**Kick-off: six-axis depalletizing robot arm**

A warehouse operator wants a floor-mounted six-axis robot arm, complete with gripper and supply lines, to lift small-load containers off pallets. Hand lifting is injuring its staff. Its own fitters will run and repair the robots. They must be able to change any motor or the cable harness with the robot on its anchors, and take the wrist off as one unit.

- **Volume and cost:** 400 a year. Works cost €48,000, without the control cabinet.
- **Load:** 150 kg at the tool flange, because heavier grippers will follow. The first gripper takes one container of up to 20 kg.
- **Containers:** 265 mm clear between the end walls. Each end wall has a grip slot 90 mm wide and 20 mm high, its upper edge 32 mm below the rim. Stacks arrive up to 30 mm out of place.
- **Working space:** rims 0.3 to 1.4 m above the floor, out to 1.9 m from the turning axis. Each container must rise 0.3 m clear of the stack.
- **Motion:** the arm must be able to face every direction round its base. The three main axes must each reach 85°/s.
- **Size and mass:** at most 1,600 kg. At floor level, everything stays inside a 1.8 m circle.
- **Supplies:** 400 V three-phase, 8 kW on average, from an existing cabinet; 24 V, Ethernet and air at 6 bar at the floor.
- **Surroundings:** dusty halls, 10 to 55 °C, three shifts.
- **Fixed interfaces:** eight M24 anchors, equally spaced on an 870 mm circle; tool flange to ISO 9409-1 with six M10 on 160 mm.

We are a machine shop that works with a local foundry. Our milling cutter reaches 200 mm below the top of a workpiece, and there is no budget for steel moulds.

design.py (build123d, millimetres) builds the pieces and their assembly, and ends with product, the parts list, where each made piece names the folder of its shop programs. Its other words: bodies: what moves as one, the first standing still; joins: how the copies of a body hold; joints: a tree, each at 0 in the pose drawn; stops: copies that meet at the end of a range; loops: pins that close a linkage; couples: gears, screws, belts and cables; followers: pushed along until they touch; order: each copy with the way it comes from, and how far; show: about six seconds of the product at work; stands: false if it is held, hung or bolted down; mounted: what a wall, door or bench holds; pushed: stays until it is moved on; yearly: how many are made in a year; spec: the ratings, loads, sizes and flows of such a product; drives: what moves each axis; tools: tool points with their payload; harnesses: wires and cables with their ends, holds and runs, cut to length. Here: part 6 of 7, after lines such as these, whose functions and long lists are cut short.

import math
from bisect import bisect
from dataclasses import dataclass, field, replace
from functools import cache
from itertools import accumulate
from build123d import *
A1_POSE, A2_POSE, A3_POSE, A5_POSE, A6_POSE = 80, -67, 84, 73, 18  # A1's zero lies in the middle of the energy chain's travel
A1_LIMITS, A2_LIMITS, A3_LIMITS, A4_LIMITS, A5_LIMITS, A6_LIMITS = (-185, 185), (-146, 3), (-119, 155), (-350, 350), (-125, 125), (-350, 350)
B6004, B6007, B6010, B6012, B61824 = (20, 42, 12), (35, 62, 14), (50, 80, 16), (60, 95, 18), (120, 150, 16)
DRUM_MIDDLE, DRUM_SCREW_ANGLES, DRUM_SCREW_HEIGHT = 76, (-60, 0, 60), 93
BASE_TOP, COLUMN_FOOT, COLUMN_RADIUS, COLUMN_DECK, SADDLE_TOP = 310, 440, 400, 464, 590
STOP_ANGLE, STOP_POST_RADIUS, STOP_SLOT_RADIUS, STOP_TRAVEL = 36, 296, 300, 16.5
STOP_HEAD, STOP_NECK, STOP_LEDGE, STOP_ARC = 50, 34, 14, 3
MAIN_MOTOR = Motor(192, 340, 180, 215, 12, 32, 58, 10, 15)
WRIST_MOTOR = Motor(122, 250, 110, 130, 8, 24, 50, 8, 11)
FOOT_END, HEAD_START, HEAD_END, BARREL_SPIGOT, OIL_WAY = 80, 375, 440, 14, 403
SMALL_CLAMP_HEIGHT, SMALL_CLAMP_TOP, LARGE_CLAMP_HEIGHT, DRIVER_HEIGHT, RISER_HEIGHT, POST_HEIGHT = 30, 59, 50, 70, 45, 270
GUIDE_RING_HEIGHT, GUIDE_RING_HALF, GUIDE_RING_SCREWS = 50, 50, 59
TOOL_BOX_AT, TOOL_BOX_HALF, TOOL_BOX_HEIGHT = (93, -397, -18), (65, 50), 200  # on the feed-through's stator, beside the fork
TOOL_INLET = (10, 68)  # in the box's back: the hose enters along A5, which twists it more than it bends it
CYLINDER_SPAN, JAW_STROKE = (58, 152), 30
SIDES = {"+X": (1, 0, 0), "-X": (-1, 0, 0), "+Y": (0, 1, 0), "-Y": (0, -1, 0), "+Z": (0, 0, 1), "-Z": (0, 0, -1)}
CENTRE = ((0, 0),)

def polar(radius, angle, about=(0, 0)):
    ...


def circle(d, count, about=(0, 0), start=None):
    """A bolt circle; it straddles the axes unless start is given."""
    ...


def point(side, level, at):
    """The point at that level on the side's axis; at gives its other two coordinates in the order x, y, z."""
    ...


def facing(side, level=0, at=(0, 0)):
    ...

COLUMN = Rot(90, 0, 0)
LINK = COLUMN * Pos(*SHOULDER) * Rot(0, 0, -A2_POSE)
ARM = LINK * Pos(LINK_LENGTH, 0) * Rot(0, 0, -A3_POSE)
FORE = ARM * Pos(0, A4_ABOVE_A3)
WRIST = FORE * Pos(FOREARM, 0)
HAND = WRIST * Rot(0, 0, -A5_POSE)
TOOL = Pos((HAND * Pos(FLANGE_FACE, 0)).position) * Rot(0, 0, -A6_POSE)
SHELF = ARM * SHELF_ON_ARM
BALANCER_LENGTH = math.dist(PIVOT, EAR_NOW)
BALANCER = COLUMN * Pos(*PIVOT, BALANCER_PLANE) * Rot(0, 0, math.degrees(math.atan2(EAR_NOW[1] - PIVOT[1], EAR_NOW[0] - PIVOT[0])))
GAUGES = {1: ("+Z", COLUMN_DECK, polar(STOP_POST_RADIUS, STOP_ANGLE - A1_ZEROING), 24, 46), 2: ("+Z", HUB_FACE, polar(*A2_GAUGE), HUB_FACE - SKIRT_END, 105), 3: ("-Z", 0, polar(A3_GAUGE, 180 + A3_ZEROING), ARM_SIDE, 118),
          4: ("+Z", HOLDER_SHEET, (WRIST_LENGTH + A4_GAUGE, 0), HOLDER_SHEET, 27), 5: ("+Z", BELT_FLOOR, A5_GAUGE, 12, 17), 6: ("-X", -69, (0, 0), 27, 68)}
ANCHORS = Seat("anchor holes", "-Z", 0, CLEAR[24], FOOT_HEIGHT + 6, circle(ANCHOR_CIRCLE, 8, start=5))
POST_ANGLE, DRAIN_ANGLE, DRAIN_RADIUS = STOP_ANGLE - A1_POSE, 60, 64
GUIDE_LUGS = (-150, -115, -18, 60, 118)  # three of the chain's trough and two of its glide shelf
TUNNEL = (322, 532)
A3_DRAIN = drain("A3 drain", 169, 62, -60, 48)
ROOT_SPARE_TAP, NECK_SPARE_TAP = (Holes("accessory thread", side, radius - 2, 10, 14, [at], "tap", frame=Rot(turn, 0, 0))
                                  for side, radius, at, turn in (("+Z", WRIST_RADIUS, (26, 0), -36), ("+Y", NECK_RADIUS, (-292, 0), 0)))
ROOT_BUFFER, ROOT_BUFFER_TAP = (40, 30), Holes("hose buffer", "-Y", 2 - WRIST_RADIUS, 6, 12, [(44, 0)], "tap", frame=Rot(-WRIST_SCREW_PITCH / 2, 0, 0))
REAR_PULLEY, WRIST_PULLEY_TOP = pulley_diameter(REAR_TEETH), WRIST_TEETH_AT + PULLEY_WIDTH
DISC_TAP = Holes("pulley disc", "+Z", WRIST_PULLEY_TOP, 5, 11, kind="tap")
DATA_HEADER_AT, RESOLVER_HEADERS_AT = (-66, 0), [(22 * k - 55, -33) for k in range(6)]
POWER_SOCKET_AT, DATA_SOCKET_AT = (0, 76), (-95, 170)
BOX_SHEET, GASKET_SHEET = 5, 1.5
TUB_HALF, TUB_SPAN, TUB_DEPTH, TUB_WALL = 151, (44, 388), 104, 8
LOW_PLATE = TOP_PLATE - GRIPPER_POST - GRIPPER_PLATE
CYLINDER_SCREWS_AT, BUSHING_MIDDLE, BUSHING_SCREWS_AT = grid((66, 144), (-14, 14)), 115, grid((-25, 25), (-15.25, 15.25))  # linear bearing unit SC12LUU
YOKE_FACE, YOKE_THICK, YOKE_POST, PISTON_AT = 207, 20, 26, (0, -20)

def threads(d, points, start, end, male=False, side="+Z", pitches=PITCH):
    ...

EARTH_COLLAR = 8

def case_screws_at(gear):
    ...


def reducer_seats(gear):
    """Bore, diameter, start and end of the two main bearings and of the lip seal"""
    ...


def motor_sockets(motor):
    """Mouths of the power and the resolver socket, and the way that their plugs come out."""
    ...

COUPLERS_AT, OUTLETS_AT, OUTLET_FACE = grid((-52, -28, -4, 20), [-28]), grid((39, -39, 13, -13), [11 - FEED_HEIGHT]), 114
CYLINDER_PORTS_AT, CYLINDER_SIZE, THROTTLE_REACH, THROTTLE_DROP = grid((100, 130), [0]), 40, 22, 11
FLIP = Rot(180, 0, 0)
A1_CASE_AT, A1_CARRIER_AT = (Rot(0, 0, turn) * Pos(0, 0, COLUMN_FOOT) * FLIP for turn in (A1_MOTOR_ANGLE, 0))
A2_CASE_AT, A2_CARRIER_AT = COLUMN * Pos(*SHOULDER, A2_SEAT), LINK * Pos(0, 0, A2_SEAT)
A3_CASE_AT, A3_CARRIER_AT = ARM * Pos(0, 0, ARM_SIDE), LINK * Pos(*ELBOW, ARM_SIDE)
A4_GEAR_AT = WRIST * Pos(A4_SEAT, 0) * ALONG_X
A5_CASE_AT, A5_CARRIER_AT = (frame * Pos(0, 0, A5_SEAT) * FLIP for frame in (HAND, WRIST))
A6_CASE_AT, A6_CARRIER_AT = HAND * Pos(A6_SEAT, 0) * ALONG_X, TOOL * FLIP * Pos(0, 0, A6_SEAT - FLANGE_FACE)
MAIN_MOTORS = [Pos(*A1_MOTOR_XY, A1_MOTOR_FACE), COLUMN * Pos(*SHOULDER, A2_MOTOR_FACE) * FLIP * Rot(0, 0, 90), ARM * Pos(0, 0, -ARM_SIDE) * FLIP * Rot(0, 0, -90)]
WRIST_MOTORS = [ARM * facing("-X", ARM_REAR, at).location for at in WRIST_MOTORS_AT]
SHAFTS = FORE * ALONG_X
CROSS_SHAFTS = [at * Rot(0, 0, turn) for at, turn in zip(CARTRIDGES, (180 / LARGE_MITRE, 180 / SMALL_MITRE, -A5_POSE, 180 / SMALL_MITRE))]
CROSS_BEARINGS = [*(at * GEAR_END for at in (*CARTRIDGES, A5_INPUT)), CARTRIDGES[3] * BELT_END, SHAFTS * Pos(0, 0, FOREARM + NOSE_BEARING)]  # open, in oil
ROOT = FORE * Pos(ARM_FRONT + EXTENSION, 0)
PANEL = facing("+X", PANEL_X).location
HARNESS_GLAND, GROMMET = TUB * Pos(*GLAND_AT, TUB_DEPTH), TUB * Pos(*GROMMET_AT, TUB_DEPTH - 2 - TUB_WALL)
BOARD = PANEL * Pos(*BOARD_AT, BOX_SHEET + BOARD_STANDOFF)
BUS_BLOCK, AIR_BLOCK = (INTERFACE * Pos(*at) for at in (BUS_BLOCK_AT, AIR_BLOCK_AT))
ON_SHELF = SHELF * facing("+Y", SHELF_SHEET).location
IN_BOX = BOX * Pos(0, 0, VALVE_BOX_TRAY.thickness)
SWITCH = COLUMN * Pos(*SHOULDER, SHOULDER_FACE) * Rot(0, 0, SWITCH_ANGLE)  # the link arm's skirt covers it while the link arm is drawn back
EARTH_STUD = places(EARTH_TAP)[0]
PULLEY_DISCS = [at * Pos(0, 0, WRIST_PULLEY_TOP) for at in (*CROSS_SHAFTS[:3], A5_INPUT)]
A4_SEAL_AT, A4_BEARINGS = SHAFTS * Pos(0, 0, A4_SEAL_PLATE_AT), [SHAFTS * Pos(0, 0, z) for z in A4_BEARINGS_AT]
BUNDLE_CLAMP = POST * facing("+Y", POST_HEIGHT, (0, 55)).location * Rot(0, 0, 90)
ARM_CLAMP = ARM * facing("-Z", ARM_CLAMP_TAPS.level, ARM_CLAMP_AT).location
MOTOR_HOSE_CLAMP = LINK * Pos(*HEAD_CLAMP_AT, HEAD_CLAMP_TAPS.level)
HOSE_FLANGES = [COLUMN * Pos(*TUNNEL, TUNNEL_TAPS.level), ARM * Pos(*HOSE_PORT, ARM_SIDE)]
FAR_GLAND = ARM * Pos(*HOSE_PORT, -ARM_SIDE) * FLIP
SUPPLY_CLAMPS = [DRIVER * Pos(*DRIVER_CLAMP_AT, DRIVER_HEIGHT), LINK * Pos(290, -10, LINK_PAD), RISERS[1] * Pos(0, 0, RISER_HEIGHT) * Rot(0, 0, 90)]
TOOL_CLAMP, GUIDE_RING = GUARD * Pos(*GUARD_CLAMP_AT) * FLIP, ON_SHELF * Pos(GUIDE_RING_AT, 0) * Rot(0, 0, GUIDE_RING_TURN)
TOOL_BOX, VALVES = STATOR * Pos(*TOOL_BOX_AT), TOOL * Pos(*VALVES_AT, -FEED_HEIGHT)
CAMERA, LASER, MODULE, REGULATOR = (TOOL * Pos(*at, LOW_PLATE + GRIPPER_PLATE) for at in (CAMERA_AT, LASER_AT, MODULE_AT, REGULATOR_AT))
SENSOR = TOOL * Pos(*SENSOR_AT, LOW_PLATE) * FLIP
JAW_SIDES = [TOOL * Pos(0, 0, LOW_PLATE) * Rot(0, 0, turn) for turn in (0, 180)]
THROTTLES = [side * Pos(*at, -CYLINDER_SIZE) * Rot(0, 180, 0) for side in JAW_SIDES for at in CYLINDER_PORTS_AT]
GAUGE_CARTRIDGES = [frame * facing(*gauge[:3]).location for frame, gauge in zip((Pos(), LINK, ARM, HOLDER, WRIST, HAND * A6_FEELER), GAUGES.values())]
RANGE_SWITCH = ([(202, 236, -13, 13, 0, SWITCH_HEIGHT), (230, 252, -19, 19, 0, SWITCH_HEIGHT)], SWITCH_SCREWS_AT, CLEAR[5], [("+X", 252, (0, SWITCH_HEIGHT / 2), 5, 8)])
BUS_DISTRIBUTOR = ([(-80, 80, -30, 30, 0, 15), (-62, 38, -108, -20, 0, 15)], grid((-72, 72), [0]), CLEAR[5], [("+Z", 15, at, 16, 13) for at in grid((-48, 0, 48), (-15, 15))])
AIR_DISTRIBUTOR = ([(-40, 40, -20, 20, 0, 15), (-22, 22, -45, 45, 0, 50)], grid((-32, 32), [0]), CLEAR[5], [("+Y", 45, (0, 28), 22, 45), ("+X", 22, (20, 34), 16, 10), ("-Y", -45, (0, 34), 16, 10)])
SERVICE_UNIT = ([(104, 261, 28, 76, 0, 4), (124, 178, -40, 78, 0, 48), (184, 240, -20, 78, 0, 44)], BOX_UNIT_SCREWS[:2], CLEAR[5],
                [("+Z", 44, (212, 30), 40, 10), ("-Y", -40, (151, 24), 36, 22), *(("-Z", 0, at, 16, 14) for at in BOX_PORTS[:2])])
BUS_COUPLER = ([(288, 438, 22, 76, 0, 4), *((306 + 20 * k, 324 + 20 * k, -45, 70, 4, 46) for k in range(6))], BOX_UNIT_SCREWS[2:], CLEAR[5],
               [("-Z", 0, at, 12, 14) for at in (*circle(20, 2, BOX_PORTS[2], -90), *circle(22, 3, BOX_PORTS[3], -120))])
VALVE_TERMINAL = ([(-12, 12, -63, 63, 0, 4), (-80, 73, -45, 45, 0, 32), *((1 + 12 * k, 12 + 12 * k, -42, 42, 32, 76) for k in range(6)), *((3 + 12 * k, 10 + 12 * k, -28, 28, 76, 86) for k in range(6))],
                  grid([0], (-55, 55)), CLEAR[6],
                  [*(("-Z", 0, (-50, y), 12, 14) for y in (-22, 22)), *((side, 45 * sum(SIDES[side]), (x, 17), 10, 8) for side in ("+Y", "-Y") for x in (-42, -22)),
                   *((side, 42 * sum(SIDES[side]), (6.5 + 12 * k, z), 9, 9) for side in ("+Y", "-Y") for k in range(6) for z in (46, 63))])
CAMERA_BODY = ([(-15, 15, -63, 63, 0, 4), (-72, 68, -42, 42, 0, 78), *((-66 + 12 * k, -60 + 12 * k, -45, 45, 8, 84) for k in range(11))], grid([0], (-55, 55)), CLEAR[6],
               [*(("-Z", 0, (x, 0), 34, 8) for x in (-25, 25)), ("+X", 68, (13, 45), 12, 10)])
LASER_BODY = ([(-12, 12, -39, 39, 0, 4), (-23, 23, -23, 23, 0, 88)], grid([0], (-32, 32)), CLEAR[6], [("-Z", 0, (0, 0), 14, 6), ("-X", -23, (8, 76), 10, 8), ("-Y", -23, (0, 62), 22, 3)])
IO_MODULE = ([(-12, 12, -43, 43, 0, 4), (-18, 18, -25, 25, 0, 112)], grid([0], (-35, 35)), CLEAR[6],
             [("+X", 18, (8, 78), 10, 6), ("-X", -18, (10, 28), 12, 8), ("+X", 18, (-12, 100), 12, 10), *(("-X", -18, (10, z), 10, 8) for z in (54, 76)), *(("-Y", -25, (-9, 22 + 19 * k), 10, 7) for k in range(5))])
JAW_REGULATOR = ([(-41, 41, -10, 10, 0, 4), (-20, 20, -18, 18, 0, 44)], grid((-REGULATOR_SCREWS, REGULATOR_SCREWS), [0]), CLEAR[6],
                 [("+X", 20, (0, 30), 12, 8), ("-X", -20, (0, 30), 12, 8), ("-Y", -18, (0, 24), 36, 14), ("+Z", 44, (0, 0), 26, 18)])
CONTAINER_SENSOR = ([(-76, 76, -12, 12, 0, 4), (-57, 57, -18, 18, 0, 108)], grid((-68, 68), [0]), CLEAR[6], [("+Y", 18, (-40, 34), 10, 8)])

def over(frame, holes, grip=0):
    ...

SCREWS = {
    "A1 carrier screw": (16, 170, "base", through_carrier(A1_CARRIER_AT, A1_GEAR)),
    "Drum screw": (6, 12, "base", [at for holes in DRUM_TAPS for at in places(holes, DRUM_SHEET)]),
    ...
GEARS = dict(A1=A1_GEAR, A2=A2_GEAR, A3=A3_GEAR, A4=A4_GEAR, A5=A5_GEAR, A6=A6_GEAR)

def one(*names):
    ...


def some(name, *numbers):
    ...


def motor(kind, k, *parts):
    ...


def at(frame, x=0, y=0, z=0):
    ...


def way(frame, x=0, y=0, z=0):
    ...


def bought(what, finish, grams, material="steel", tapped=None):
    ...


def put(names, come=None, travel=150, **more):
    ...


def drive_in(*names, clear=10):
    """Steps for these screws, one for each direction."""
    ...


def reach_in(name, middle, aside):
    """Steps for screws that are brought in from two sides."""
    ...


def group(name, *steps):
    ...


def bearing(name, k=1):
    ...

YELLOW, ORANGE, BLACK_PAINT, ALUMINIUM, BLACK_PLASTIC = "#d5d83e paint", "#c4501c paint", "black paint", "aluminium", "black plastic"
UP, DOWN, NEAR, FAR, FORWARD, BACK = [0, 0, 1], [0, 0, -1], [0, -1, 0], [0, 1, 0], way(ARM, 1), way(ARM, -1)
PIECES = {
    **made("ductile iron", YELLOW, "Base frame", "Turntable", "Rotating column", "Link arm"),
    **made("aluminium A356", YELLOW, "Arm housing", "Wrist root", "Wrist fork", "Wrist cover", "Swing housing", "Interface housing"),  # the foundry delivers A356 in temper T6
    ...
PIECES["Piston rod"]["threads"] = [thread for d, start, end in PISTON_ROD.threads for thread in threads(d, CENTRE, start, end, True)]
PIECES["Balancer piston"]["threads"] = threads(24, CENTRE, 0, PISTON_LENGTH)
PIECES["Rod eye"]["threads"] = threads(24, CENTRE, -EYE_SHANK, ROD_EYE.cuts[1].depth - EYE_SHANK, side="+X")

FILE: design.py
for axis, gear in GEARS.items():
    name = f"cycloidal reducer {gear.flange:g} mm, ratio {gear.ratio:g}, with angular-contact main bearings and lip seal"
    (size, *pattern), (inside, outside, start, end) = gear.output_screws, reducer_seats(gear)[0]
    PIECES[f"{axis} reducer case"] = bought(name, YELLOW if axis not in ("A1", "A2") else "blackened steel", 300 * gear.kg, "steel", axis == "A2" and threads(12, case_screws_at(gear), 0, gear.rim))
    PIECES[f"{axis} reducer carrier"] = bought(name, "steel", (488 if axis == "A1" else 578) * gear.kg, "steel", axis in ("A3", "A5", "A6") and threads(size, circle(*pattern), gear.front, gear.front - 14 - size))
    PIECES[f"{axis} reducer input"] = bought(name, "steel", (120 if axis == "A1" else 30) * gear.kg)
    PIECES[f"{axis} main bearing outer"], PIECES[f"{axis} main bearing inner"] = (bought(name, "steel", 0.0055 * abs(d * d - gear.output ** 2) * (end - start)) for d in (outside, inside))
    PIECES[f"{axis} reducer seal"] = bought(name, "black rubber", 2 * gear.kg, "rubber NBR")
PIECES["A5 reducer input"]["threads"] = threads(5, CENTRE, WRIST_PULLEY_TOP, WRIST_PULLEY_TOP - DISC_TAP.depth)


def case(axis):
    return one(f"{axis} reducer case", f"{axis} reducer seal", *some(f"{axis} main bearing outer", 1, 2))


def carrier(axis):
    return one(f"{axis} reducer carrier", *some(f"{axis} main bearing inner", 1, 2))


def gauge(k):
    return [f"Gauge cartridge-{k}", f"A{k} feeler-1"]


def every(name, count):
    return some(name, *range(1, count + 1))


def pulley_disc(k):
    return [f"Pulley disc-{k}", f"Disc screw-{k}"]


def cartridge_bearings(k):
    return bearing("Cross", k), bearing("Pulley", k) if k < 4 else bearing("Cross", 6)


def cross_shaft(k, *more):
    return [f"Cross shaft-{k}", *(inner for _, inner in cartridge_bearings(k)), *some("Key", 5 + 2 * k, 6 + 2 * k), *one(*more), *pulley_disc(k) * (k < 4)]


CROSS_WHEELS = [("Large mitre gear-1", "Wrist pulley-1"), ("Small mitre gear-2", "Wrist pulley-2"), ("Small mitre gear-3", "Wrist pulley-3"), ("Small mitre gear-4", "A6 reducer input-1")]
BODIES = {
    "base": one("Base frame", *carrier("A1"), "A1 face ring", "Stop pin", "A1 buffer", "Energy chain lower run", "Chain trough", "Chain glide shelf"),
    "trailing stop": one("Stop slider", "Stop striker"),
    "column": [*one("Turntable", "Rotating column", "Column dowel", "Diamond pin", *case("A1"), "A1 O-ring", "A1 shaft seal", "Centre gear bearing outer",
                    *case("A2"), "A2 O-ring", "Range switch", "Interface housing", "Bus distributor", "Air shut-off valve",
                    "Harness post", "Harness clamp", "Chain driver", "Clamp riser", "Supply hose clamp", "Hose flange", "Energy chain upper run", "Pivot pin", "Pivot washer", "Slot cover", "A2 shaft seal"),
               *motor("Main", 1), *motor("Main", 2), *some("Oil plug", 1, 2, 3, 4), *gauge(1), *some("Stop pin", 2, 3), *some("A2 buffer", 1, 2), *every("Dust cap", 2)],
    "link arm": [*one("Link arm", *carrier("A2"), *carrier("A3"), "Elbow cap", "Filler lid", "Wear strip", "Wear pad", "Ear pin", "Ear circlip", "Supply hose clamp-2", *gauge(2), "Motor hose clamp",
                      "A2 face ring", "Small face ring", "Oil plug-5"), *some("Cover washer", 5, 6, 7)],
    "arm": [*one("Arm housing", *case("A3"), "A3 O-ring", "A3 shaft seal", "Hose flange-2", "Cable gland", "Arm cable clamp", *every("A4 tube bearing outer", 2), "Bearing retainer", "Motor cover", "Equipment shelf",
                 "Cable guard", "Loop tray", "Guide ring", "Tool hose clamp", "Supply hose clamp-3", "Clamp riser-2", "Clamp post", "Clamp plate", "Valve box tray",
                 "Air service unit", "Bus coupler", "Valve box window", "Valve box frame", "Arm extension",
                 "Wrist root", *case("A4"), "A4 O-ring", "A4 seal plate", "A4 shaft seal", *gauge(3), *gauge(4), "Gauge holder", "Blanking screw", "Hose buffer", "Drain plug-2"),
            *every("Motor washer", 12), *every("Extension washer", 12), *every("Belt eccentric", 2), *some("Sealing cap", 2, 3),
            *motor("Main", 3), *(part for k in (1, 2, 3) for part in motor("Wrist", k)), *every("A3 stop pin", 2), *some("A3 buffer", 1, 2), *some("Rear belt", 1, 2), *some("Cover bracket", 1, 2), *some("Lid spacer", 1, 2, 3, 4),
            *some("Cover washer", 1, 2, 3, 4), *every("Clamp nut", 6), *every("Lock nut", 4), *some("Spacer nut", 1, 2)],
    "fork": [*one("Wrist fork", *carrier("A4"), "A5 tube bearing outer", *carrier("A5"), "A5 support bearing inner", *gauge(5), "Blanking screw-2", "A5 input housing", "Input housing O-ring",
                  "A4 face ring", "Small face ring-2", "A5 shaft seal", "Oil plug-6"), *some("Tension roller", 1, 2), *some("A5 buffer", 1, 2),
             *some("Wrist cover", 1, 2), *some("Wrist belt", 1, 2), *some("Bearing cartridge", 1, 2, 3), *some("Cross bearing outer", 1, 2, 3, 5, 7), *every("Pulley bearing outer", 4),
             *every("Cartridge O-ring", 3), *every("Cross shaft seal", 3)],
    "hand": [*one("Swing housing", *case("A5"), *case("A6"), "A5 support bearing outer", "A5 support seal", "Bearing cartridge-4", *gauge(6), "A5 screw cover",
                  "Torque arm", "Feed-through stator", "Tool junction box"),
             *some("Cross bearing outer", 4, 6), *some("Oil plug", 7, 8), *some("Wrist O-ring", 1, 2)],
    "flange": [*one("Tool flange", *carrier("A6"), "Flange pin", "Feed-through rotor", "Gripper top plate", "Gripper base plate", "Valve terminal", "Camera", "Laser sensor", "IO module", "Container sensor",
                    "Jaw regulator", "Small face ring-3", "Sealing cap"), *every("Gripper pillar", 4), *every("Jaw cylinder", 2), *every("Throttle valve", 4), *every("Linear bearing unit", 4), *every("Silencer", 2)],
    **{name: [*(f"{part}-{k}" for part in ("Gripper jaw", "Cylinder slide", "Jaw yoke", "Piston rod nut")), *(copy for part in ("Guide rod", "Stop collar", "Rim rest") for copy in some(part, 2 * k - 1, 2 * k))]
       for k, name in ((1, "right jaw"), (2, "left jaw"))},
    "balancer": one("Balancer foot", "Foot bush", "Balancer barrel", "Barrel O-ring", "Balancer head", "Rod gland", "Rod bellows", "Bellows clip", "Accumulator", "Pressure gauge", "Filling valve",
                    "Gland O-ring", "Breather filter", *every("Test coupling", 2), *some("Tie rod", 1, 2, 3, 4), *some("Tie nut", 1, 2, 3, 4)),
    "balancer rod": one("Piston rod", "Balancer piston", "Piston seal", "Piston O-ring", *every("Guide band", 2), "Rod eye", "Eye bush"),
    "A1 rotor": one("Main motor rotor", "A1 pinion"), "A1 centre gear": one("A1 reducer input", "Centre gear bearing inner"),
    "A2 rotor": one("Main motor rotor-2", "A2 reducer input"), "A3 rotor": one("Main motor rotor-3", "A3 reducer input"),
    "A4 rotor": one("Wrist motor rotor", "A4 motor pulley", "Pulley set screw"),
    "A4 tube": one("A4 drive tube", "A4 pulley", "A4 reducer input", *every("A4 tube bearing inner", 2), "Large needle bearing", "A5 tube seal", "Key-1", "Key-2", *every("A4 tube circlip", 3)),
    "A5 rotor": ["Wrist motor rotor-2", "Motor pulley-1", "Pulley set screw-2"],
    "A5 tube": one("A5 drive tube", "A5 pulley", "Tube mitre gear", "A5 tube bearing inner", "Small needle bearing-1", "Small needle bearing-2", "A6 shaft seal", "Key-3", "Key-4",
                   "A5 tube circlip", "Mitre spacer", "Mitre shim"),
    "A5 input": one("A5 reducer input", "Wrist pulley-4", "Key-15", *pulley_disc(4), "Cross bearing inner-5", "Pulley bearing inner-4"),
    "A6 rotor": one("Wrist motor rotor-3", "A6 coupling", "A6 drive shaft", "Small mitre gear", "Cross bearing inner-7", "Key-5", "Key-6", "A6 shaft circlip", "Thrust bearing"),
    **{name: cross_shaft(k, *CROSS_WHEELS[k - 1]) for k, name in enumerate(("A5 cross shaft", "A6 cross shaft", "A6 tilt shaft", "A6 input"), 1)},
}
for name, (_, _, body, spots) in SCREWS.items():
    BODIES[body] += some(name, *range(1, len(spots) + 1))

# Hubs go onto motor shafts and drive tubes warm, so that no force passes through bearings. The A6 coupling slides on its shaft's key. Lip seals pass keyways on a fitting sleeve.
# Seals, dowels and bearing rings that are drawn at their seat's size take their interference from their own tolerance
PRESSED = [
    ("A4 seal plate", "Wrist root"), ("A4 shaft seal", "A4 seal plate"), ("A5 shaft seal", "A5 input housing"), ("Sealing cap", "Tool flange"), ("A2 shaft seal", "Rotating column"),
    ("A5 support seal", "Swing housing"), ("A5 screw cover", "A5 reducer case"), *((f"Cross shaft seal-{k}", f"Bearing cartridge-{k}") for k in (1, 2, 3)), *((f"Sealing cap-{k}", "Arm housing") for k in (2, 3)), ("Grommet", "Junction housing"),
    *zip(every("Stop pin", 3), ("Base frame", "Rotating column", "Rotating column")), *zip(("A1 buffer", *every("A2 buffer", 2)), every("Stop pin", 3)),
    *((pin, "Arm housing") for pin in every("A3 stop pin", 2)), *zip(every("A3 buffer", 2), every("A3 stop pin", 2)),
    *(pair for rings in (bearing("Cross", 5), bearing("Pulley", 4)) for pair in zip(rings, ("A5 input housing", "A5 reducer input"))),
    ("Cable guide tube", "Base frame"), ("A1 shaft seal", "Turntable"), ("Column dowel", "Turntable"), ("Diamond pin", "Turntable"), ("A3 shaft seal", "Arm housing"), ("Pivot pin", "Rotating column"), ("Ear pin", "Link arm"),
    ("Foot bush", "Balancer foot"), ("Eye bush", "Rod eye"), ("Rod gland", "Balancer head"), ("Rod bellows", "Rod gland"), ("Flange pin", "Tool flange"),
    ("A1 pinion", "Main motor rotor"), ("A2 reducer input", "Main motor rotor-2"), ("A3 reducer input", "Main motor rotor-3"),
    ("A4 motor pulley", "Wrist motor rotor"), ("Motor pulley-1", "Wrist motor rotor-2"), ("A6 coupling", "Wrist motor rotor-3"), ("Wrist pulley-4", "A5 reducer input"),
    *((part, "A4 drive tube") for part in BODIES["A4 tube"][1:7]), *((part, "A5 drive tube") for part in BODIES["A5 tube"][1:7]),
    ("Small mitre gear", "A6 drive shaft"), ("A4 tube bearing outer-2", "A4 seal plate"), ("A5 tube bearing outer", "A4 reducer carrier"),
    ("Centre gear bearing inner", "A1 reducer input"), ("Centre gear bearing outer", "Turntable"), ("Cross bearing inner-7", "A6 drive shaft"), ("Cross bearing outer-7", "Wrist fork"),
    ("A5 support bearing outer", "Swing housing"),
    *((f"{rod}-{k}", f"Jaw yoke-{(k + 1) // 2}") for rod in ("Guide rod", "Rim rest") for k in (1, 2, 3, 4)),
    *((wheel, f"Cross shaft-{k}") for k, wheels in enumerate(CROSS_WHEELS, 1) for wheel in wheels),
    *(pair for k in (1, 2, 3, 4) for rings in cartridge_bearings(k) for pair in zip(rings, (f"Bearing cartridge-{k}", f"Cross shaft-{k}")))]


def hinge(name, on, moves, frame, axis, limits=None, pose=0):
    return {"name": name, "type": "hinge", "on": on, "moves": moves, "at": at(frame), "axis": axis, **({"range": [v - pose for v in limits]} if limits else {})}


def spindle(name, on, frame):
    return hinge(name, on, name, frame, way(frame, z=1))


def reduces(axis, follows, sign, output="carrier"):
    return {"follows": follows, "drive": axis, "ratio": sign * GEARS[axis].ratio, "between": one(f"{axis} reducer input", f"{axis} reducer {output}"), "unit": True}


def meshes(follows, drive, wheels, ratio=-1):
    return {"follows": follows, "drive": drive, "ratio": ratio, "between": one(*wheels)}


def belted(follows, drive, wheels, belt):
    return {"follows": follows, "drive": drive, "between": one(*wheels), "belt": belt}


def cartridge_groups(k):
    out, side = way(CROSS_SHAFTS[k - 1], z=1), way(CROSS_SHAFTS[k - 1], 1)
    inward = [-v for v in out]
    seals = [put(f"Cross shaft seal-{k}", out), put(f"Cartridge O-ring-{k}", in_place="opened")] * (k < 4)
    gear_end, belt_end = cartridge_bearings(k)
    return [group(f"cross shaft {k}", put(f"Cross shaft-{k}"), put(belt_end, out)),
            group(f"cartridge {k}", put(f"Bearing cartridge-{k}"), *seals, put(f"@cross shaft {k}", out), put(gear_end, inward),
                  put(some("Key", 5 + 2 * k, 6 + 2 * k), side), put(CROSS_WHEELS[k - 1][0], inward), put(CROSS_WHEELS[k - 1][1], out))]


def reducer_group(axis, *seals):
    return group(f"{axis} reducer", put([*case(axis), *carrier(axis)]), put(seals, in_place="opened"))


def motor_group(name, kind, k, wheel, come, *more):
    return group(name, put(motor(kind, k, "stator", "rotor", "brake", "resolver")), put(wheel, come), *more)


def gauge_in(k):
    return put(gauge(k), way(GAUGE_CARTRIDGES[k - 1], z=1), GAUGES[k][4] + 20)


def jaw_steps(k):
    out = way(JAW_SIDES[k - 1], 1)
    return [put(f"@yoke {k}", out, 200), put(f"Piston rod nut-{k}", out, 30), put(some("Stop collar", 2 * k - 1, 2 * k), path=[[-22 * v for v in out], [0, 0, -60]]), put(f"Gripper jaw-{k}", DOWN)]


def rear_key(k):
    return put(f"Key-{k}", path=[way(SHAFTS, 4), way(ARM, -200)])


PUSH, PULL, SHELF_UP = way(BALANCER, 1), way(BALANCER, -1), way(ON_SHELF, z=1)
# O-rings ("opened") are stretched on or laid in whole; the rear belts ("threaded") are hung slack on the tubes' pulleys, and the motors' pulleys enter them
ORDER = [
    *(reducer_group(axis, f"{axis} O-ring", f"{axis} face ring") for axis in ("A1", "A2", "A4")), reducer_group("A3", "A3 O-ring", "Small face ring-1"),
    reducer_group("A5", "Wrist O-ring-1", "Small face ring-2"), reducer_group("A6", "Wrist O-ring-2", "Small face ring-3"),
    *(step for k in (1, 2, 3, 4) for step in cartridge_groups(k)),
    group("A5 input shaft", put("A5 reducer input"), put(bearing("Cross", 5), FAR)),
    group("A5 input", put("A5 input housing"), put("A5 shaft seal", FAR), put("Input housing O-ring", in_place="opened"), put("@A5 input shaft", NEAR), put(bearing("Pulley", 4), FAR),
          put("Key-15", FORWARD), put("Wrist pulley-4", FAR)),
    motor_group("A1 drive", "Main", 1, "A1 pinion", DOWN), motor_group("A2 drive", "Main", 2, "A2 reducer input", NEAR), motor_group("A3 drive", "Main", 3, "A3 reducer input", NEAR),
    *(motor_group(f"A{3 + k} drive", "Wrist", k, pulley, FORWARD, put(f"Pulley set screw-{k}", way(SHAFTS, 1), 30)) for k, pulley in ((1, "A4 motor pulley"), (2, "Motor pulley"))),
    motor_group("A6 drive", "Wrist", 3, "A6 coupling", FORWARD),
    # base and column
    group("base", put("Base frame"), put("Floor plate", DOWN), *drive_in("Floor plate screw")),
    put("@base"), put("Cable guide tube", UP), put("Drain plug-1", [*polar(1, DRAIN_ANGLE), 0], 40),
    put(["Earth stud", "Stop pin-1"], UP), put("A1 buffer", UP), put("@A1 reducer", UP, 350), *drive_in("A1 carrier screw"),
    group("centre gear", put("A1 reducer input"), put(bearing("Centre gear"), UP)),
    group("column", put("Turntable"), put(["A1 shaft seal", "Column dowel", "Diamond pin"], UP),
          put("Stop slider", UP), put("Stop striker", DOWN), *drive_in("Striker screw"), put("Slot cover", UP), *drive_in("Slot cover screw"),
          put("Rotating column", UP), *drive_in("Column foot screw", clear=100), put("@centre gear", DOWN), put(some("Oil plug", 3, 4), UP),
          put("Interface housing", path=[[0, 0, 30], [0, -400, 0]]), *drive_in("Interface housing screw")),
    put("@column", UP, 250), *reach_in("A1 case screw", A1_CASE_AT, [*polar(500, STOP_ANGLE + 84), 0]), put("@A1 drive", UP), *drive_in("A1 motor screw"),
    put(some("Stop pin", 2, 3), NEAR), put(some("A2 buffer", 1, 2), NEAR), put("Range switch", NEAR), *drive_in("Range switch screw"), gauge_in(1), put("A2 shaft seal", FAR, 250),
    # link arm
    group("link arm", put("Link arm"), put("@A2 reducer", FAR), *drive_in("A2 carrier screw"), put("Wear strip", NEAR), put(some("Cover washer", 5, 6, 7), NEAR),
          *drive_in("Wear strip screw"), gauge_in(2)),
    put("@link arm", NEAR, 250), *drive_in("A2 case screw"), put(some("Oil plug", 1, 2), FAR, 250), put("@A2 drive", FAR, 400), *drive_in("A2 motor screw"),
    # arm
    group("arm", put("Arm housing"), put("A3 shaft seal", NEAR), put("@A3 reducer", NEAR), *drive_in("A3 case screw"), put(every("A3 stop pin", 2), NEAR), put(some("A3 buffer", 1, 2), NEAR), gauge_in(3),
          put("Drain plug-2", way(over(ARM, A3_DRAIN[0])[0], z=1), 40)),
    put("@arm", FAR), *drive_in("A3 output screw"), put("Oil plug-5", NEAR), put("Elbow cap", NEAR), *drive_in("Elbow cap screw"), put("Filler lid", NEAR), *drive_in("Filler lid screw"),
    put("@A3 drive", FAR, 350), *drive_in("A3 motor screw"),
    put("Arm extension", FORWARD), put(every("Extension washer", 12), FORWARD, 200), *drive_in("Extension screw"),
    group("root", put("Wrist root"), put("A4 seal plate", FORWARD), put("A4 shaft seal", FORWARD), put("Blanking screw-1", way(over(ROOT, ROOT_SPARE_TAP)[0], z=1), 30),
          put("Hose buffer", way(over(ROOT, ROOT_BUFFER_TAP)[0], z=1), 30)),
    # wrist, built on the bench
    group("hand", put("Swing housing"), put("A5 support seal", NEAR), put(bearing("A5 support"), NEAR), put("@cartridge 4", DOWN, 250), *drive_in("Hand cartridge screw"),
          put(some("Oil plug", 7, 8), way(HAND, y=1), 40), put("@A5 reducer", FAR), *drive_in("A5 case screw"), put("A5 screw cover", FAR, 40),
          put("@A6 reducer", DOWN), *drive_in("A6 case screw"), gauge_in(6), put("Tool flange", DOWN), *drive_in("Tool flange screw"), put(["Flange pin", "Sealing cap"], DOWN)),
    group("A6 shaft", put("A6 drive shaft"), put("A6 shaft circlip", FORWARD), put("Key-6", way(SHAFTS, 1)), put("Small mitre gear-1", FORWARD), put(bearing("Cross", 7), FORWARD), put("Thrust bearing", BACK, 1150)),
    group("A5 shaft", put("A5 drive tube"), put("A5 tube circlip", FORWARD), put("Small needle bearing-1", BACK), put("Small needle bearing-2", FORWARD), put("A6 shaft seal", FORWARD)),
    group("A4 shaft", put("A4 drive tube"), put("Key-2", way(SHAFTS, 1)), put("A4 reducer input", FORWARD), put("Large needle bearing", BACK), put("A5 tube seal", FORWARD)),
    group("wrist", put("@A4 reducer"), put(bearing("A5 tube"), FORWARD), put("@A5 shaft", BACK, 250), put("Mitre spacer", FORWARD), put("Mitre shim", FORWARD),
          put("Key-4", way(SHAFTS, 1)), put("Tube mitre gear", FORWARD), put("@A6 shaft", FORWARD, 1200), put("Wrist fork", FORWARD), *drive_in("A4 carrier screw"), put("@A4 shaft", BACK, 1100),
          put("@root", BACK, 1100), put("A4 tube circlip-2", BACK, 1100), put(bearing("A4 tube", 2), BACK, 1100), put("A4 tube circlip-3", BACK, 1100),
          put("Bearing retainer", BACK, 1100), *drive_in("Retainer screw"), put("A4 tube circlip-1", BACK),
          put("@hand", DOWN, 300), put("@cartridge 3", NEAR), put("@A5 input", FAR), *drive_in("A5 output screw"),
          put("@cartridge 1", FAR), put("@cartridge 2", NEAR), *drive_in("Cartridge screw"), gauge_in(5),
          *(put(f"{name}-{k}", side) for name in ("Wrist belt", "Tension roller") for k, side in ((1, FAR), (2, NEAR))), *drive_in("Roller screw"),
          *(put(part, way(PULLEY_DISCS[k - 1], z=1), 40) for k in (1, 2, 3, 4) for part in pulley_disc(k)),
          put(["A5 buffer-1", "Oil plug-6", "Blanking screw-2"], way(WRIST, y=1), 40), put("A5 buffer-2", way(WRIST, y=-1), 40),
          put("Wrist cover-1", NEAR), put("Wrist cover-2", FAR), *drive_in("Wrist cover screw")),
    put("@wrist", FORWARD, 1100), *reach_in("Wrist screw", FORE, way(FORE, y=200)), put("Gauge holder", FAR), *drive_in("Gauge holder screw"), gauge_in(4),
    put(bearing("A4 tube"), BACK, 200), rear_key(1), put("A4 pulley", BACK, 200), rear_key(3), put("A5 pulley", BACK, 200), rear_key(5),
    put(some("Rear belt", 1, 2), in_place="threaded"), put(every("Belt eccentric", 2), BACK), *drive_in("Eccentric screw"), put("@A4 drive", BACK), put("@A5 drive", BACK), put("@A6 drive", BACK),
    put(every("Motor washer", 12), BACK, 280), *drive_in("Wrist motor screw"), put(some("Sealing cap", 2, 3), FAR, 40),
    put(some("Cover bracket", 1, 2), BACK, 300), *drive_in("Cover bracket screw"), put("Motor cover", BACK, 400),
    put(some("Cover washer", 1, 2), NEAR, 20), put(some("Cover washer", 3, 4), FAR, 20), *drive_in("Motor cover screw"),
    # counterbalance
    group("piston", put("Piston rod"), put("Balancer piston", PULL), put("Piston O-ring", in_place="opened"), put(["Piston seal", *every("Guide band", 2)], in_place="opened")),
    group("gland", put("Rod gland"), put("Gland O-ring", in_place="opened")),
    group("cylinder head", put("Balancer head"), put("@gland", PULL), put("Accumulator", PULL), put(["Pressure gauge", *every("Test coupling", 2)], NEAR), put("Filling valve", way(BALANCER, 0, 1))),
    group("bellows", put("Rod bellows"), put("Bellows clip", PULL, 30)),
    group("balancer", put("Balancer foot"), put("Foot bush", NEAR), put("Breather filter", way(BALANCER, 0, -1), 30),
          put("Balancer barrel", PUSH), put("Barrel O-ring", in_place="opened"), put("@piston", PUSH, 350), put("@cylinder head", PUSH, 550),
          put(some("Tie rod", 1, 2, 3, 4), PUSH, 560), put(some("Tie nut", 1, 2, 3, 4), PUSH, 200), put("@bellows", PUSH, 200), put("Rod eye", PUSH), put("Eye bush", NEAR)),
    put("@balancer", way(BALANCER, -1), 400), put("Pivot pin", NEAR, 200), put("Pivot washer", FAR), *drive_in("Pivot screw"),
    put("Ear pin", NEAR), put("Ear circlip", path=[way(LINK, z=-8), way(BALANCER, -45, -120)]),
    # The harness is fed down the guide tube and out of the base's window, and its tail is wired to the open junction box. The box is shut and set on the base, and only then are the split clamps closed.
    put("Harness post", UP), *drive_in("Harness post screw"),
    group("junction box", put("Junction box"), put(["Motor socket X30", "Data socket X31"], [-1, 0, 0]), *drive_in("Socket screw"), put(some("Board spacer", *range(1, 7)), [1, 0, 0]),
          put("Resolver board", [1, 0, 0]), *drive_in("Board screw"), put("Junction gasket", [1, 0, 0]), put("Junction housing", [1, 0, 0]), *drive_in("Junction housing screw"),
          put(["Harness gland", "Grommet"], [1, 0, 0]), *drive_in("Harness gland screw")),
    put("@junction box", [-1, 0, 0], 250), *drive_in("Junction box screw"), put("Lock nut-5", path=[[0, 0, 100], [0, 400, 0]]), put("Harness clamp", UP), *drive_in("Post clamp screw"),
    put("Hose flange-1", NEAR), *drive_in("Tunnel flange screw"), put("Motor hose clamp-1", NEAR), *drive_in("Motor hose screw"),
    put("Hose flange-2", NEAR), put("Cable gland", FAR), *drive_in("Hose flange screw"), put("Arm cable clamp", FAR), *drive_in("Arm clamp screw"),
    *(put(f"Drum half-{k}", [*polar(1, side * DRUM_MIDDLE), 0], 400) for k, side in ((1, 1), (2, -1))), *drive_in("Drum screw"),
    # in the cell: anchors and energy supply
    *(put(f"Anchor bolt-{k}", path=[[0, 0, 120], [x, y, 0]]) for k, (x, y) in enumerate(ANCHORS.at, 1)),
    put(["Bus distributor", "Air shut-off valve"], NEAR), *drive_in("Distributor screw"), put(every("Dust cap", 2), way(BUS_BLOCK, z=1), 30),
    put("Chain trough", path=[[0, 0, 60], [0, -900, 0]]), put("Chain glide shelf", FAR, 200),
    *(put(f"Chain guide screw-{k}", path=[[0, 0, 22], *([[*polar(45, a + 90), 0]] if k > 3 else []), [*polar(350, a), 0]]) for k, a in enumerate(GUIDE_LUGS, 1)),
    put("Energy chain lower run", path=[[0, 0, 40], [-180, -240, 0]]), *drive_in("Chain foot screw"), put("Chain driver", UP), *drive_in("Chain driver screw"),
    put("Energy chain upper run", NEAR, 300), *drive_in("Chain end screw"), put("Clamp riser-1", UP), put("Supply hose clamp-1", UP), *drive_in("Column clamp screw"),
    put(["Supply hose clamp-2", "Wear pad"], NEAR), *drive_in("Link clamp screw", "Wear pad screw"),
    group("shelf", put("Equipment shelf"), put("Clamp post", SHELF_UP), put("Clamp plate", SHELF_UP), *drive_in("Clamp post screw"),
          put("Clamp riser-2", SHELF_UP), put(["Supply hose clamp-3", "Guide ring"], SHELF_UP),
          *drive_in("Shelf clamp screw", "Guide ring screw"), put(some("Clamp nut", 1, 2), path=[way(ON_SHELF, z=-22), way(SHELF, z=150)]), put(some("Clamp nut", 3, 4, 5, 6), way(ON_SHELF, z=-1), 30)),
    put("@shelf", SHELF_UP), *drive_in("Shelf screw"),
    group("guard", put("Cable guard"), put("Tool hose clamp", FAR), *drive_in("Guard clamp screw"), put(every("Lock nut", 4), NEAR, 30)),
    put("Loop tray", SHELF_UP), *drive_in("Tray screw"), put("@guard", SHELF_UP), put(some("Guard screw", 1, 2), path=[way(ON_SHELF, z=120), way(SHELF, z=200)]),
    group("tray", put("Valve box tray"), put(some("Lid spacer", 1, 3), NEAR), put(some("Spacer nut", 1, 2), FAR, 30)),
    put("@tray", NEAR), put(["Air service unit", "Bus coupler", *some("Lid spacer", 2, 4)], NEAR), *drive_in("Box unit screw"),
    put("Valve box window", NEAR), put("Valve box frame", NEAR), *drive_in("Box lid screw"),
    # gripper
    group("gripper top", put("Gripper top plate"), put(every("Gripper pillar", 4), DOWN), *drive_in("Upper pillar screw"), put("Valve terminal", UP), *reach_in("Top unit screw", VALVES, way(TOOL, y=100)),
          put(every("Silencer", 2), way(TOOL, -1), 30)),
    *(group(f"yoke {k}", put(f"Jaw yoke-{k}"), put([*some("Guide rod", 2 * k - 1, 2 * k), *some("Rim rest", 2 * k - 1, 2 * k)], way(side, 1), 200)) for k, side in enumerate(JAW_SIDES, 1)),
    group("gripper base", put("Gripper base plate"), *(put([f"Jaw cylinder-{k}", f"Cylinder slide-{k}"], DOWN) for k in (1, 2)), put(every("Linear bearing unit", 4), DOWN), *drive_in("Cylinder screw"),
          put(every("Throttle valve", 4), DOWN, 30), *(step for k in (1, 2) for step in jaw_steps(k)), *drive_in("Right yoke screw", "Left yoke screw"),
          put(["Camera", "Laser sensor", "IO module", "Jaw regulator"], UP), *drive_in("Camera screw", clear=140), put("Container sensor", DOWN), *drive_in("Sensor screw")),
    group("feed-through", put(["Feed-through rotor", "Feed-through stator"]), put("Tool junction box", NEAR), *drive_in("Tool box screw")),
    put("@feed-through", DOWN, 250), put("@gripper top", DOWN, 300), *drive_in("Gripper screw"), put("Torque arm", FAR, 40), *drive_in("Torque arm screw"),
    put("@gripper base", DOWN, 200), *drive_in("Lower pillar screw")]


def plug(on, by, frame, mouth, out, **more):
    return {"on": one(on)[0], "by": by, "at": at(frame, *mouth), "out": way(frame, *out), **more}


def port(on, by, frame, device, k):
    side, level, spot, _, length = device[3][k]
    return plug(on, by, frame, point(side, level, spot) + Vector(SIDES[side]) * length, SIDES[side])


def clamp(by, frame, height, along=(1, 0, 0), **more):
    return {"by": one(by)[0], "at": at(frame, z=height), "along": way(frame, *along), **more}


def led(frame, *points):
    return [at(frame, *p) for p in points]


def line(name, cable, start, length, points, end, after=None):
    """One ready-made cable or hose between two devices."""
    return {"name": name, "ends": {"a": start, "b": end}, "runs": [["a", length, *points, "b"]], "cables": [{**cable, "from": "a", "to": "b"}], **({"after": after} if after else {})}


# Supply rails, all from the controller's cabinet, whose two-channel stop circuit cuts the drives and the brakes' 24 V:
#   drives A1 to A3, 3 x 400 V, 22 A each (45 A at peak), and A4 to A6, 3 x 400 V, 7 A each (12 A): socket X30, to each motor with its PE; X30's PE goes to a stud in the base
#   all screens end in the junction box's gland and in the shells of the resolvers' plugs
#   brakes, 24 V, 1.1 A each on A1 to A3 and 0.7 A on A4 to A6: the cabinet's brake outputs, X30, one pair beside each motor's phases
#   electronics, 24 V, 0.5 A: socket X31 to the resolver board, which excites and reads the six resolvers and answers on RS-485
#   A2 range switch, 24 V, 20 mA: X31 to an input of the cabinet
#   energy supply, 24 V, 2 A, Ethernet and air at 6 bar: A1 chain, distributor, dress pack, valve box, tool hose, tool junction box, rotary feed-through;
#   the bus coupler takes 1.4 A of it: its PoE port feeds the camera, 48 V and 10 W, over the Ethernet line, and two ports of its IO-Link master have a line each:
#   one to the IO module, which reads laser, container sensor and jaw switches, and one of five cores (class B, with the coils' own 24 V) to the valve terminal's node, which switches its twelve coils
WORLD = Pos()
MOTORS = [(f"{kind} motor stator-{k}", frame, size) for kind, frames, size in (("Main", MAIN_MOTORS, MAIN_MOTOR), ("Wrist", WRIST_MOTORS, WRIST_MOTOR)) for k, frame in enumerate(frames, 1)]
MOTOR_CORES = [("U", "black"), ("V", "brown"), ("W", "grey"), ("PE", "green-yellow"), ("BRAKE+", "red"), ("BRAKE-", "blue")]
MOTOR_WIRES, BRAKE_WIRE = {MAIN_MOTOR: 6, WRIST_MOTOR: 1.5}, 0.5  # mm2
# Motors and brakes have fine-stranded single wires in PTFE, which lie greased in the braid with the thin screened cables. The bundle rises straight along A1 and twists there
# by 185 degrees on 520 mm, or 356 a metre; the resolver cables bear 400 and the wires 900
A1_RISE = [[-130, 0, 88], [-30, 0, 110], [0, 0, 175], [0, 0, 400], [0, 0, 580], [0, 5, 695], [6, 70, 768]]
RESOLVER_CORES = [("EXC+", "white"), ("EXC-", "brown"), ("SIN{}", "green"), ("MID", "yellow"), ("COS{}", "grey"), ("MID", "pink")]
AXES_HARNESS = {
    "name": "Motors and resolvers", "after": "Harness post screw-1",
    "ends": {"X30": plug("Junction box", "heavy-duty", PANEL, (*POWER_SOCKET_AT, BOX_SHEET), UP, drawn="Motor socket X30-1", amps=40, after="Board screw-1"),
             "earth": plug("Earth stud", "ring M6", EARTH_STUD, (0, 0, EARTH_COLLAR), NEAR, row=UP),
             "X31": plug("Junction box", "M23", PANEL, (*DATA_SOCKET_AT, 6), UP, drawn="Data socket X31-1", after="Board screw-1"), "J1": {"board": "Resolver board-1", "ref": "J1", "after": "Board screw-1"},
             "switch": port("Range switch", "lead", SWITCH, RANGE_SWITCH, 0)},
    "wires": [["PE", "X30.37", "earth.1", "10 mm2 flex green-yellow"]],
    "holds": {"fan": {"at": [-322, 0, 175], "along": UP}, "base": clamp("Harness gland", HARNESS_GLAND, 13, UP, after="Harness gland-1"), "grommet": clamp("Grommet", GROMMET, TUB_WALL / 2, UP, after="Grommet-1"),
              "post": clamp("Harness clamp", BUNDLE_CLAMP, SMALL_CLAMP_HEIGHT, after="Harness clamp-1"), "tunnel": clamp("Hose flange-1", HOSE_FLANGES[0], 13, UP, after="Hose flange-1"),
              "head": clamp("Motor hose clamp-1", MOTOR_HOSE_CLAMP, SMALL_CLAMP_HEIGHT, after="Motor hose clamp-1"), "port": clamp("Hose flange-2", HOSE_FLANGES[1], 13, UP, after="Hose flange-2"),
              "gland": clamp("Cable gland", FAR_GLAND, 13, UP, after="Cable gland-1"), "rear": clamp("Arm cable clamp", ARM_CLAMP, SMALL_CLAMP_HEIGHT, after="Arm cable clamp-1")},
    "runs": [["X30", 121, "base"], ["X30", 160, [-320, 60, 78], "grommet"], ["grommet", 125, [-215, 112, 55], "earth"], ["fan", 135, [-310, 0, 115], "base"], ["X31", 205, [-325, -75, 150], [-315, -25, 105], "base"],
             ["X31", 210, [-325, -95, 200], [-315, -80, 280], "J1"], {"via": ["base", 1100, *A1_RISE, "post"], "cover": "braid"},
             ["post", 720, [40, 310, 810], [120, 210, 930], [132, 60, 960], [122, -60, 990], [140, -100, 1025], "switch"],
             {"via": ["post", 395, [8, 350, 765], [-20, 425, 778], [-75, 450, 803], [-130, 425, 828], "M1"], "cover": "braid"}, ["post", 435, [0, 345, 755], [-100, 415, 775], [-190, 385, 825], "R1"],
             ["post", 338, [40, 325, 800], [140, 328, 875], "R2"], {"via": ["post", 286, [45, 325, 780], [130, 330, 830], "M2"], "cover": "braid"},
             {"via": ["post", 945, [40, 355, 740], [175, 400, 640], [305, 320, 550], *led(COLUMN, (*TUNNEL, -150), (*TUNNEL, 0)), "tunnel"], "cover": "braid"},
             {"via": ["tunnel", 1210, *led(COLUMN, (*TUNNEL, 160)), *led(LINK, (-285, -45, 250), (-190, -40, 265), (-70, -40, 250), (150, 0, 240), (380, 35, 236), (480, 40, 252), (580, 40, 300)), "head"],
              "cover": "conduit 32"},
             {"via": ["head", 770, *led(LINK, (800, 25, 330), (910, -25, 355), (1010, -115, 365)), *led(ARM, (220, 55, 315), (265, 65, 210)), "port"], "cover": "conduit 32"},
             {"via": ["port", 252, *led(ARM, (268, 82, 55), (268, 101, 0), (268, 82, -55)), "gland"], "cover": "braid"},
             {"via": ["gland", 350, *led(ARM, (272, 55, -290), (258, 30, -380)), "M3"], "cover": "braid"}, ["gland", 375, *led(ARM, (268, 30, -290), (245, -15, -380)), "R3"],
             {"via": ["gland", 530, *led(ARM, (255, 90, -210), (175, 145, -245), (70, 168, -180), (-20, 172, -122)), "rear"], "cover": "ties"},
             *({"via": via, "cover": "braid"} for via in (["rear", 250, "M4"], ["rear", 425, *led(ARM, (-205, 15, -125)), "M5"], ["rear", 300, "M6"])),
             ["rear", 255, "R4"], ["rear", 395, *led(ARM, (-225, 20, -135)), "R5"], ["rear", 280, "R6"]],
    "cables": [{"kind": "4x0.25 screened cable", "from": "X31", "to": "J1",
                "cores": [["+24V", "1", "1", "brown", 0.5], ["GND", "2", "2", "blue", 0.5], ["RS485_A", "3", "3", "white", 0.05], ["RS485_B", "4", "4", "black", 0.05]]},
               {"kind": "3x0.25 screened robot cable", "from": "X31", "to": "switch", "cores": [["+24V", "5", "1", "brown", 0.02], ["GND", "6", "3", "blue", 0.02], ["RANGE", "7", "4", "black", 0.02]]}]}
for k, (stator, frame, size) in enumerate(MOTORS, 1):
    (power, signal), out = motor_sockets(size)
    socket, amps, brake = ("M40", 22, 1.1) if size == MAIN_MOTOR else ("M23", 7, 0.7)
    sizes = zip([MOTOR_WIRES[size]] * 4 + [BRAKE_WIRE] * 2, (amps, amps, amps, 0, brake, brake))
    AXES_HARNESS["wires"] += [[net if net == "PE" else f"A{k} {net}", f"X30.{6 * k - 6 + pin}", f"M{k}.{pin}", f"{mm2} mm2 PTFE flex 600 V {colour}", load]
                              for pin, ((net, colour), (mm2, load)) in enumerate(zip(MOTOR_CORES, sizes), 1)]
    AXES_HARNESS["ends"] |= {f"M{k}": plug(stator, socket, frame, power, out, fitted_in_place=True, keyed="power insert; length and label"),
                             f"R{k}": plug(stator, "M23", frame, signal, out, fitted_in_place=True, keyed="signal insert; length and label"),
                             f"J{k + 1}": {"board": "Resolver board-1", "ref": f"J{k + 1}", "keyed": "axis label", "after": "Board screw-1"}}
    AXES_HARNESS["runs"].append([f"J{k + 1}", 130 + 6 * abs(k - 3.5), at(BOARD, 0.8 * RESOLVER_HEADERS_AT[k - 1][0], -70, 45), "fan"])
    AXES_HARNESS["cables"].append({"kind": "6x0.14 screened robot cable", "from": f"J{k + 1}", "to": f"R{k}",
                                   "cores": [[net.format(k), str(pin), str(pin), colour, 0.03] for pin, (net, colour) in enumerate(RESOLVER_CORES, 1)]})

MEDIA = {"air": {"kind": "PU hose 12x8", "d": 12}, "power": {"kind": "4x0.75 robot cable", "d": 6.5, "amps": 2}, "net": {"kind": "Cat6 robot cable", "d": 7}}

SENSOR_LEAD, THIN_HOSE, VALVE_HOSE = {"kind": "4x0.25 sensor cable", "d": 4.5, "amps": 0.3}, {"kind": "PU hose 6x4", "d": 6}, {"kind": "PU hose 8x6", "d": 8}
TOOL_MEDIA, TOOL_PLUGS = {**MEDIA, "valves": {"kind": "5x0.34 robot cable", "d": 5.5, "amps": 0.3}}, ("fitting", "M12 4", "M12 8", "M12 5")
CHAIN_ENDS = {name: plug("Energy chain upper run", "lead", WORLD, (25, y, 420), (-1, 0, 0)) for name, y in zip(MEDIA, (-440, -470, -500))}
# The hoses serve the full ranges: the dress pack hangs in a bow behind the elbow, the tool hose draws on its loop as A4 and A5 turn, and A6 turns in the feed-through.
DRESS_PACK = {
    "name": "Dress pack",
    "ends": {"air in": port("Air shut-off valve", "fitting", AIR_BLOCK, AIR_DISTRIBUTOR, 1), "power in": port("Bus distributor", "M12 4", BUS_BLOCK, BUS_DISTRIBUTOR, 4),
             "net in": port("Bus distributor", "M12 8", BUS_BLOCK, BUS_DISTRIBUTOR, 5), "air out": port("Air service unit", "fitting", IN_BOX, SERVICE_UNIT, 2),
             "power out": port("Bus coupler", "M12 4", IN_BOX, BUS_COUPLER, 0), "net out": port("Bus coupler", "M12 8", IN_BOX, BUS_COUPLER, 1)},
    "holds": {name: clamp(f"Supply hose clamp-{k}", SUPPLY_CLAMPS[k - 1], LARGE_CLAMP_HEIGHT) for k, name in enumerate(("column", "link", "shelf"), 1)},
    "runs": [["air in", 215, "column"], ["power in", 360, [-150, -425, 655], [-40, -410, 600], "column"], ["net in", 385, [-150, -435, 685], [-40, -420, 615], "column"],
             {"via": ["column", 1075, [265, -400, 572], [413, -400, 539], [551, -400, 589], [632, -400, 722], *led(LINK, (86, -183, 380), (180, -60, 360)), "link"], "cover": "conduit 53"},
             {"via": ["link", 1880, *led(LINK, (440, 20, 375), (631, 55, 410), (871, 60, 430), (1099, 75, 420), (1330, 125, 385), (1530, 205, 335)), *led(SHELF, (-170, 175, 160)), "shelf"], "cover": "conduit 53"},
             ["shelf", 590, *led(SHELF, (-100, 138, -245), (-20, 115, -200), (25, 85, -70), (85, 56, -5)), "air out"],
             ["shelf", 790, *led(SHELF, (-95, 128, -255), (-10, 85, -200), (30, 50, -70), (100, 32, -25), (200, 28, -22), (300, 38, -15)), "power out"],
             ["shelf", 810, *led(SHELF, (-95, 150, -255), (-5, 150, -200), (30, 145, -60), (100, 130, 20), (200, 120, 40), (300, 70, 0)), "net out"]],
    "cables": [{**cable, "from": f"{name} in", "to": f"{name} out"} for name, cable in MEDIA.items()]}
SPARE_LOOP = [(153, 100, -216), (120, 80, -352), (115, 60, -498), (179, 50, -633), (315, 48, -682), (450, 48, -614), (480, 48, -468), (455, 48, -323), (480, 50, -187), (565, 56, -70)]
TOOL_PACK = {
    "name": "Tool hose",
    "ends": {"air in": port("Air service unit", "fitting", IN_BOX, SERVICE_UNIT, 3), "power in": port("Bus coupler", "M12 4", IN_BOX, BUS_COUPLER, 2), "net in": port("Bus coupler", "M12 8", IN_BOX, BUS_COUPLER, 4),
             "valves in": port("Bus coupler", "M12 5", IN_BOX, BUS_COUPLER, 3),
             **{f"{name} out": plug("Tool junction box", by, TOOL_BOX, (*spot, TOOL_BOX_HEIGHT - 2), DOWN) for name, by, spot in zip(TOOL_MEDIA, TOOL_PLUGS, COUPLERS_AT)}},
    "holds": {"guard": clamp("Tool hose clamp", TOOL_CLAMP, 13, UP), "box": clamp("Tool junction box", TOOL_BOX * facing("+Y", TOOL_BOX_HALF[1], TOOL_INLET).location, 0, UP)},
    "runs": [["air in", 180, "guard"], ["power in", 290, *led(SHELF, (375, 48, -25), (320, 75, 0), (262, 104, -15)), "guard"],
             ["net in", 300, *led(SHELF, (385, 70, -25), (335, 100, 5), (268, 116, -10)), "guard"], ["valves in", 335, *led(SHELF, (400, 85, -30), (345, 125, 0), (266, 128, -10)), "guard"],
             {"via": ["guard", 3112, *led(SHELF, *SPARE_LOOP), at(GUIDE_RING, z=GUIDE_RING_HEIGHT),
                      *led(ARM, (616, 190, 94), (740, 200, 182), (850, 273, 240), (985, 341, 240), (1150, 331, 216), (1285, 248, 180), (1350, 110, 113), (1375, -20, 200)), "box"], "cover": "conduit 45"},
             ["box", 190, "air out"], ["box", 145, "power out"], ["box", 140, "net out"], ["box", 140, "valves out"]],
    "cables": [{**cable, "from": f"{name} in", "to": f"{name} out"} for name, cable in TOOL_MEDIA.items()]}
OUTLETS = {name: plug("Feed-through rotor", by, TOOL, (OUTLET_FACE, *spot), (1, 0, 0)) for name, by, spot in zip(TOOL_MEDIA, TOOL_PLUGS, OUTLETS_AT)}
HUB_PORTS = [port("IO module", by, MODULE, IO_MODULE, k) for k, by in enumerate(("M8 4", "M12 4", "M12 4", "M8 4", "M8 4", "M8 4"))]
VALVE_PORTS = [port("Valve terminal", "fitting" if k else "M12 5", VALVES, VALVE_TERMINAL, k) for k in range(6)]
REGULATOR_PORTS = [port("Jaw regulator", "fitting", REGULATOR, JAW_REGULATOR, k) for k in range(2)]
CYLINDER_PORTS = [plug(f"Throttle valve-{k}", "fitting", frame, (0, THROTTLE_REACH, THROTTLE_DROP), FAR) for k, frame in enumerate(THROTTLES, 1)]
HARNESSES = [
    AXES_HARNESS, DRESS_PACK, TOOL_PACK,
    line("Chain air", MEDIA["air"], CHAIN_ENDS["air"], 290, [[-60, -435, 430], [-108, -370, 500]], port("Air shut-off valve", "fitting", AIR_BLOCK, AIR_DISTRIBUTOR, 2)),
    line("Chain power", MEDIA["power"], CHAIN_ENDS["power"], 485, [[-110, -468, 460], [-250, -445, 610]], port("Bus distributor", "M12 4", BUS_BLOCK, BUS_DISTRIBUTOR, 0)),
    line("Chain network", MEDIA["net"], CHAIN_ENDS["net"], 550, [[-140, -495, 460], [-280, -465, 630]], port("Bus distributor", "M12 8", BUS_BLOCK, BUS_DISTRIBUTOR, 1)),
    line("Camera", MEDIA["net"], OUTLETS["net"], 230, led(TOOL, (205, 13, -85), (212, 13, -135), (170, 13, -170)), port("Camera", "M12 8", CAMERA, CAMERA_BODY, 2)),
    line("IO module", MEDIA["power"], OUTLETS["power"], 380, led(TOOL, (200, -42, -85), (195, -85, -118), (140, -128, -112), (60, -122, -118)), {**HUB_PORTS[2], "after": "Camera screw-1"}),
    line("Laser sensor", SENSOR_LEAD, HUB_PORTS[0], 90, [], port("Laser sensor", "M8 4", LASER, LASER_BODY, 1)),
    line("Container sensor", SENSOR_LEAD, HUB_PORTS[5], 125, led(TOOL, (-80, -178, -230)), port("Container sensor", "M8 4", SENSOR, CONTAINER_SENSOR, 0)),
    line("Valves", TOOL_MEDIA["valves"], OUTLETS["valves"], 585, led(TOOL, (200, -13, -85), (175, -15, -118), (90, -15, -112), (-100, -15, -112), (-200, -22, -175)), VALVE_PORTS[0]),
    line("Left jaw switch", SENSOR_LEAD, HUB_PORTS[3], 480, led(TOOL, (-195, -50, -160), (-205, 40, -170), (-150, 135, -215), (-90, 120, -280)), plug("Jaw cylinder-2", "lead", TOOL, (-70, CYLINDER_SIZE / 2, LOW_PLATE - 35), FAR)),
    line("Right jaw switch", SENSOR_LEAD, HUB_PORTS[4], 585, led(TOOL, (-185, -45, -135), (-182, 35, -135), (-90, 78, -150), (40, 130, -200), (70, 120, -272)),
         plug("Jaw cylinder-1", "lead", TOOL, (70, CYLINDER_SIZE / 2, LOW_PLATE - 35), FAR)),
    line("Regulator air", VALVE_HOSE, OUTLETS["air"], 455, led(TOOL, (185, 39, -85), (200, 10, -150), (185, -95, -180), (135, -135, -187), (80, -112, -187)), REGULATOR_PORTS[0]),
    line("Valve air", VALVE_HOSE, REGULATOR_PORTS[1], 360, led(TOOL, (-60, -112, -178), (-125, -134, -155), (-200, -90, -145), (-240, -15, -148)), VALVE_PORTS[1]),
    line("Right jaw open", THIN_HOSE, VALVE_PORTS[2], 585, led(TOOL, (-225, 130, -75), (-120, 150, -150), (60, 140, -265)), CYLINDER_PORTS[0]),
    line("Right jaw shut", THIN_HOSE, VALVE_PORTS[3], 600, led(TOOL, (-205, 130, -70), (-90, 150, -135), (100, 140, -260)), CYLINDER_PORTS[1]),
    line("Left jaw shut", THIN_HOSE, VALVE_PORTS[4], 455, led(TOOL, (-240, -132, -78), (-225, -155, -170), (-140, -135, -270)), CYLINDER_PORTS[3]),
    line("Left jaw open", THIN_HOSE, VALVE_PORTS[5], 455, led(TOOL, (-212, -132, -75), (-185, -158, -165), (-108, -138, -268)), CYLINDER_PORTS[2])]

product = {
    "name": "Six-axis heavy-payload depalletizing robot arm",
    "yearly": 400,
    "pieces": PIECES,
    "bodies": BODIES,
    "joins": [*([*one(*pair), "press"] for pair in PRESSED), ["Bellows clip-1", "Rod bellows-1", "clamp"],
              *([f"Stop collar-{k}", f"Guide rod-{k}", "clamp"] for k in (1, 2, 3, 4))],
    "joints": [
        hinge("A1", "base", "column", A1_CASE_AT, UP, A1_LIMITS, A1_POSE), hinge("A2", "column", "link arm", A2_CASE_AT, FAR, A2_LIMITS, A2_POSE), hinge("A3", "link arm", "arm", A3_CASE_AT, FAR, A3_LIMITS, A3_POSE),
        hinge("A4", "arm", "fork", A4_GEAR_AT, FORWARD, A4_LIMITS), hinge("A5", "fork", "hand", WRIST, FAR, A5_LIMITS, A5_POSE), hinge("A6", "hand", "flange", A6_CASE_AT, DOWN, A6_LIMITS, A6_POSE),
        *({"name": name, "type": "slide", "on": "flange", "moves": name, "at": at(side, BUSHING_MIDDLE, 0, PISTON_AT[1]), "axis": way(side, -1), "range": [0, JAW_STROKE]} for name, side in zip(("right jaw", "left jaw"), JAW_SIDES)),
        hinge("trailing stop", "column", "trailing stop", Pos(0, 0, COLUMN_FOOT + STOP_LEDGE / 2), UP, (-STOP_TRAVEL, STOP_TRAVEL)),
        hinge("balancer swing", "column", "balancer", BALANCER, FAR, (-11, 20)),
        {"name": "balancer stroke", "type": "slide", "on": "balancer", "moves": "balancer rod", "at": at(BALANCER, HEAD_END - 13), "axis": PUSH, "range": [-9, 210]},
        spindle("A1 centre gear", "column", Pos(0, 0, COLUMN_FOOT)), spindle("A1 rotor", "column", MAIN_MOTORS[0]), spindle("A2 rotor", "column", MAIN_MOTORS[1]), spindle("A3 rotor", "arm", MAIN_MOTORS[2]),
        spindle("A4 tube", "arm", A4_BEARINGS[1] * Pos(0, 0, B6010[2] / 2)), spindle("A4 rotor", "arm", WRIST_MOTORS[0] * FLIP),
        spindle("A5 input", "fork", A5_CARRIER_AT), spindle("A5 cross shaft", "fork", CROSS_BEARINGS[0]), spindle("A5 tube", "fork", A4_GEAR_AT * Pos(0, 0, 31)), spindle("A5 rotor", "arm", WRIST_MOTORS[1] * FLIP),
        spindle("A6 input", "hand", CROSS_BEARINGS[3]), spindle("A6 tilt shaft", "hand", CROSS_BEARINGS[2]), spindle("A6 cross shaft", "fork", CROSS_BEARINGS[1]), spindle("A6 rotor", "fork", WRIST_MOTORS[2] * FLIP)],
    "followers": [{"joint": "trailing stop", "between": ["Stop striker-1", "A1 buffer-1"], "pushed": True}],  # at the end of its slot it stops A1 at 186 either way
    "stops": [{"joint": "trailing stop", "at": end, "between": ["Stop slider-1", "Turntable-1"]} for end in (-STOP_TRAVEL, STOP_TRAVEL)],
    "loops": [{"between": ["balancer rod", "link arm"], "at": at(BALANCER, BALANCER_LENGTH), "axis": FAR}],
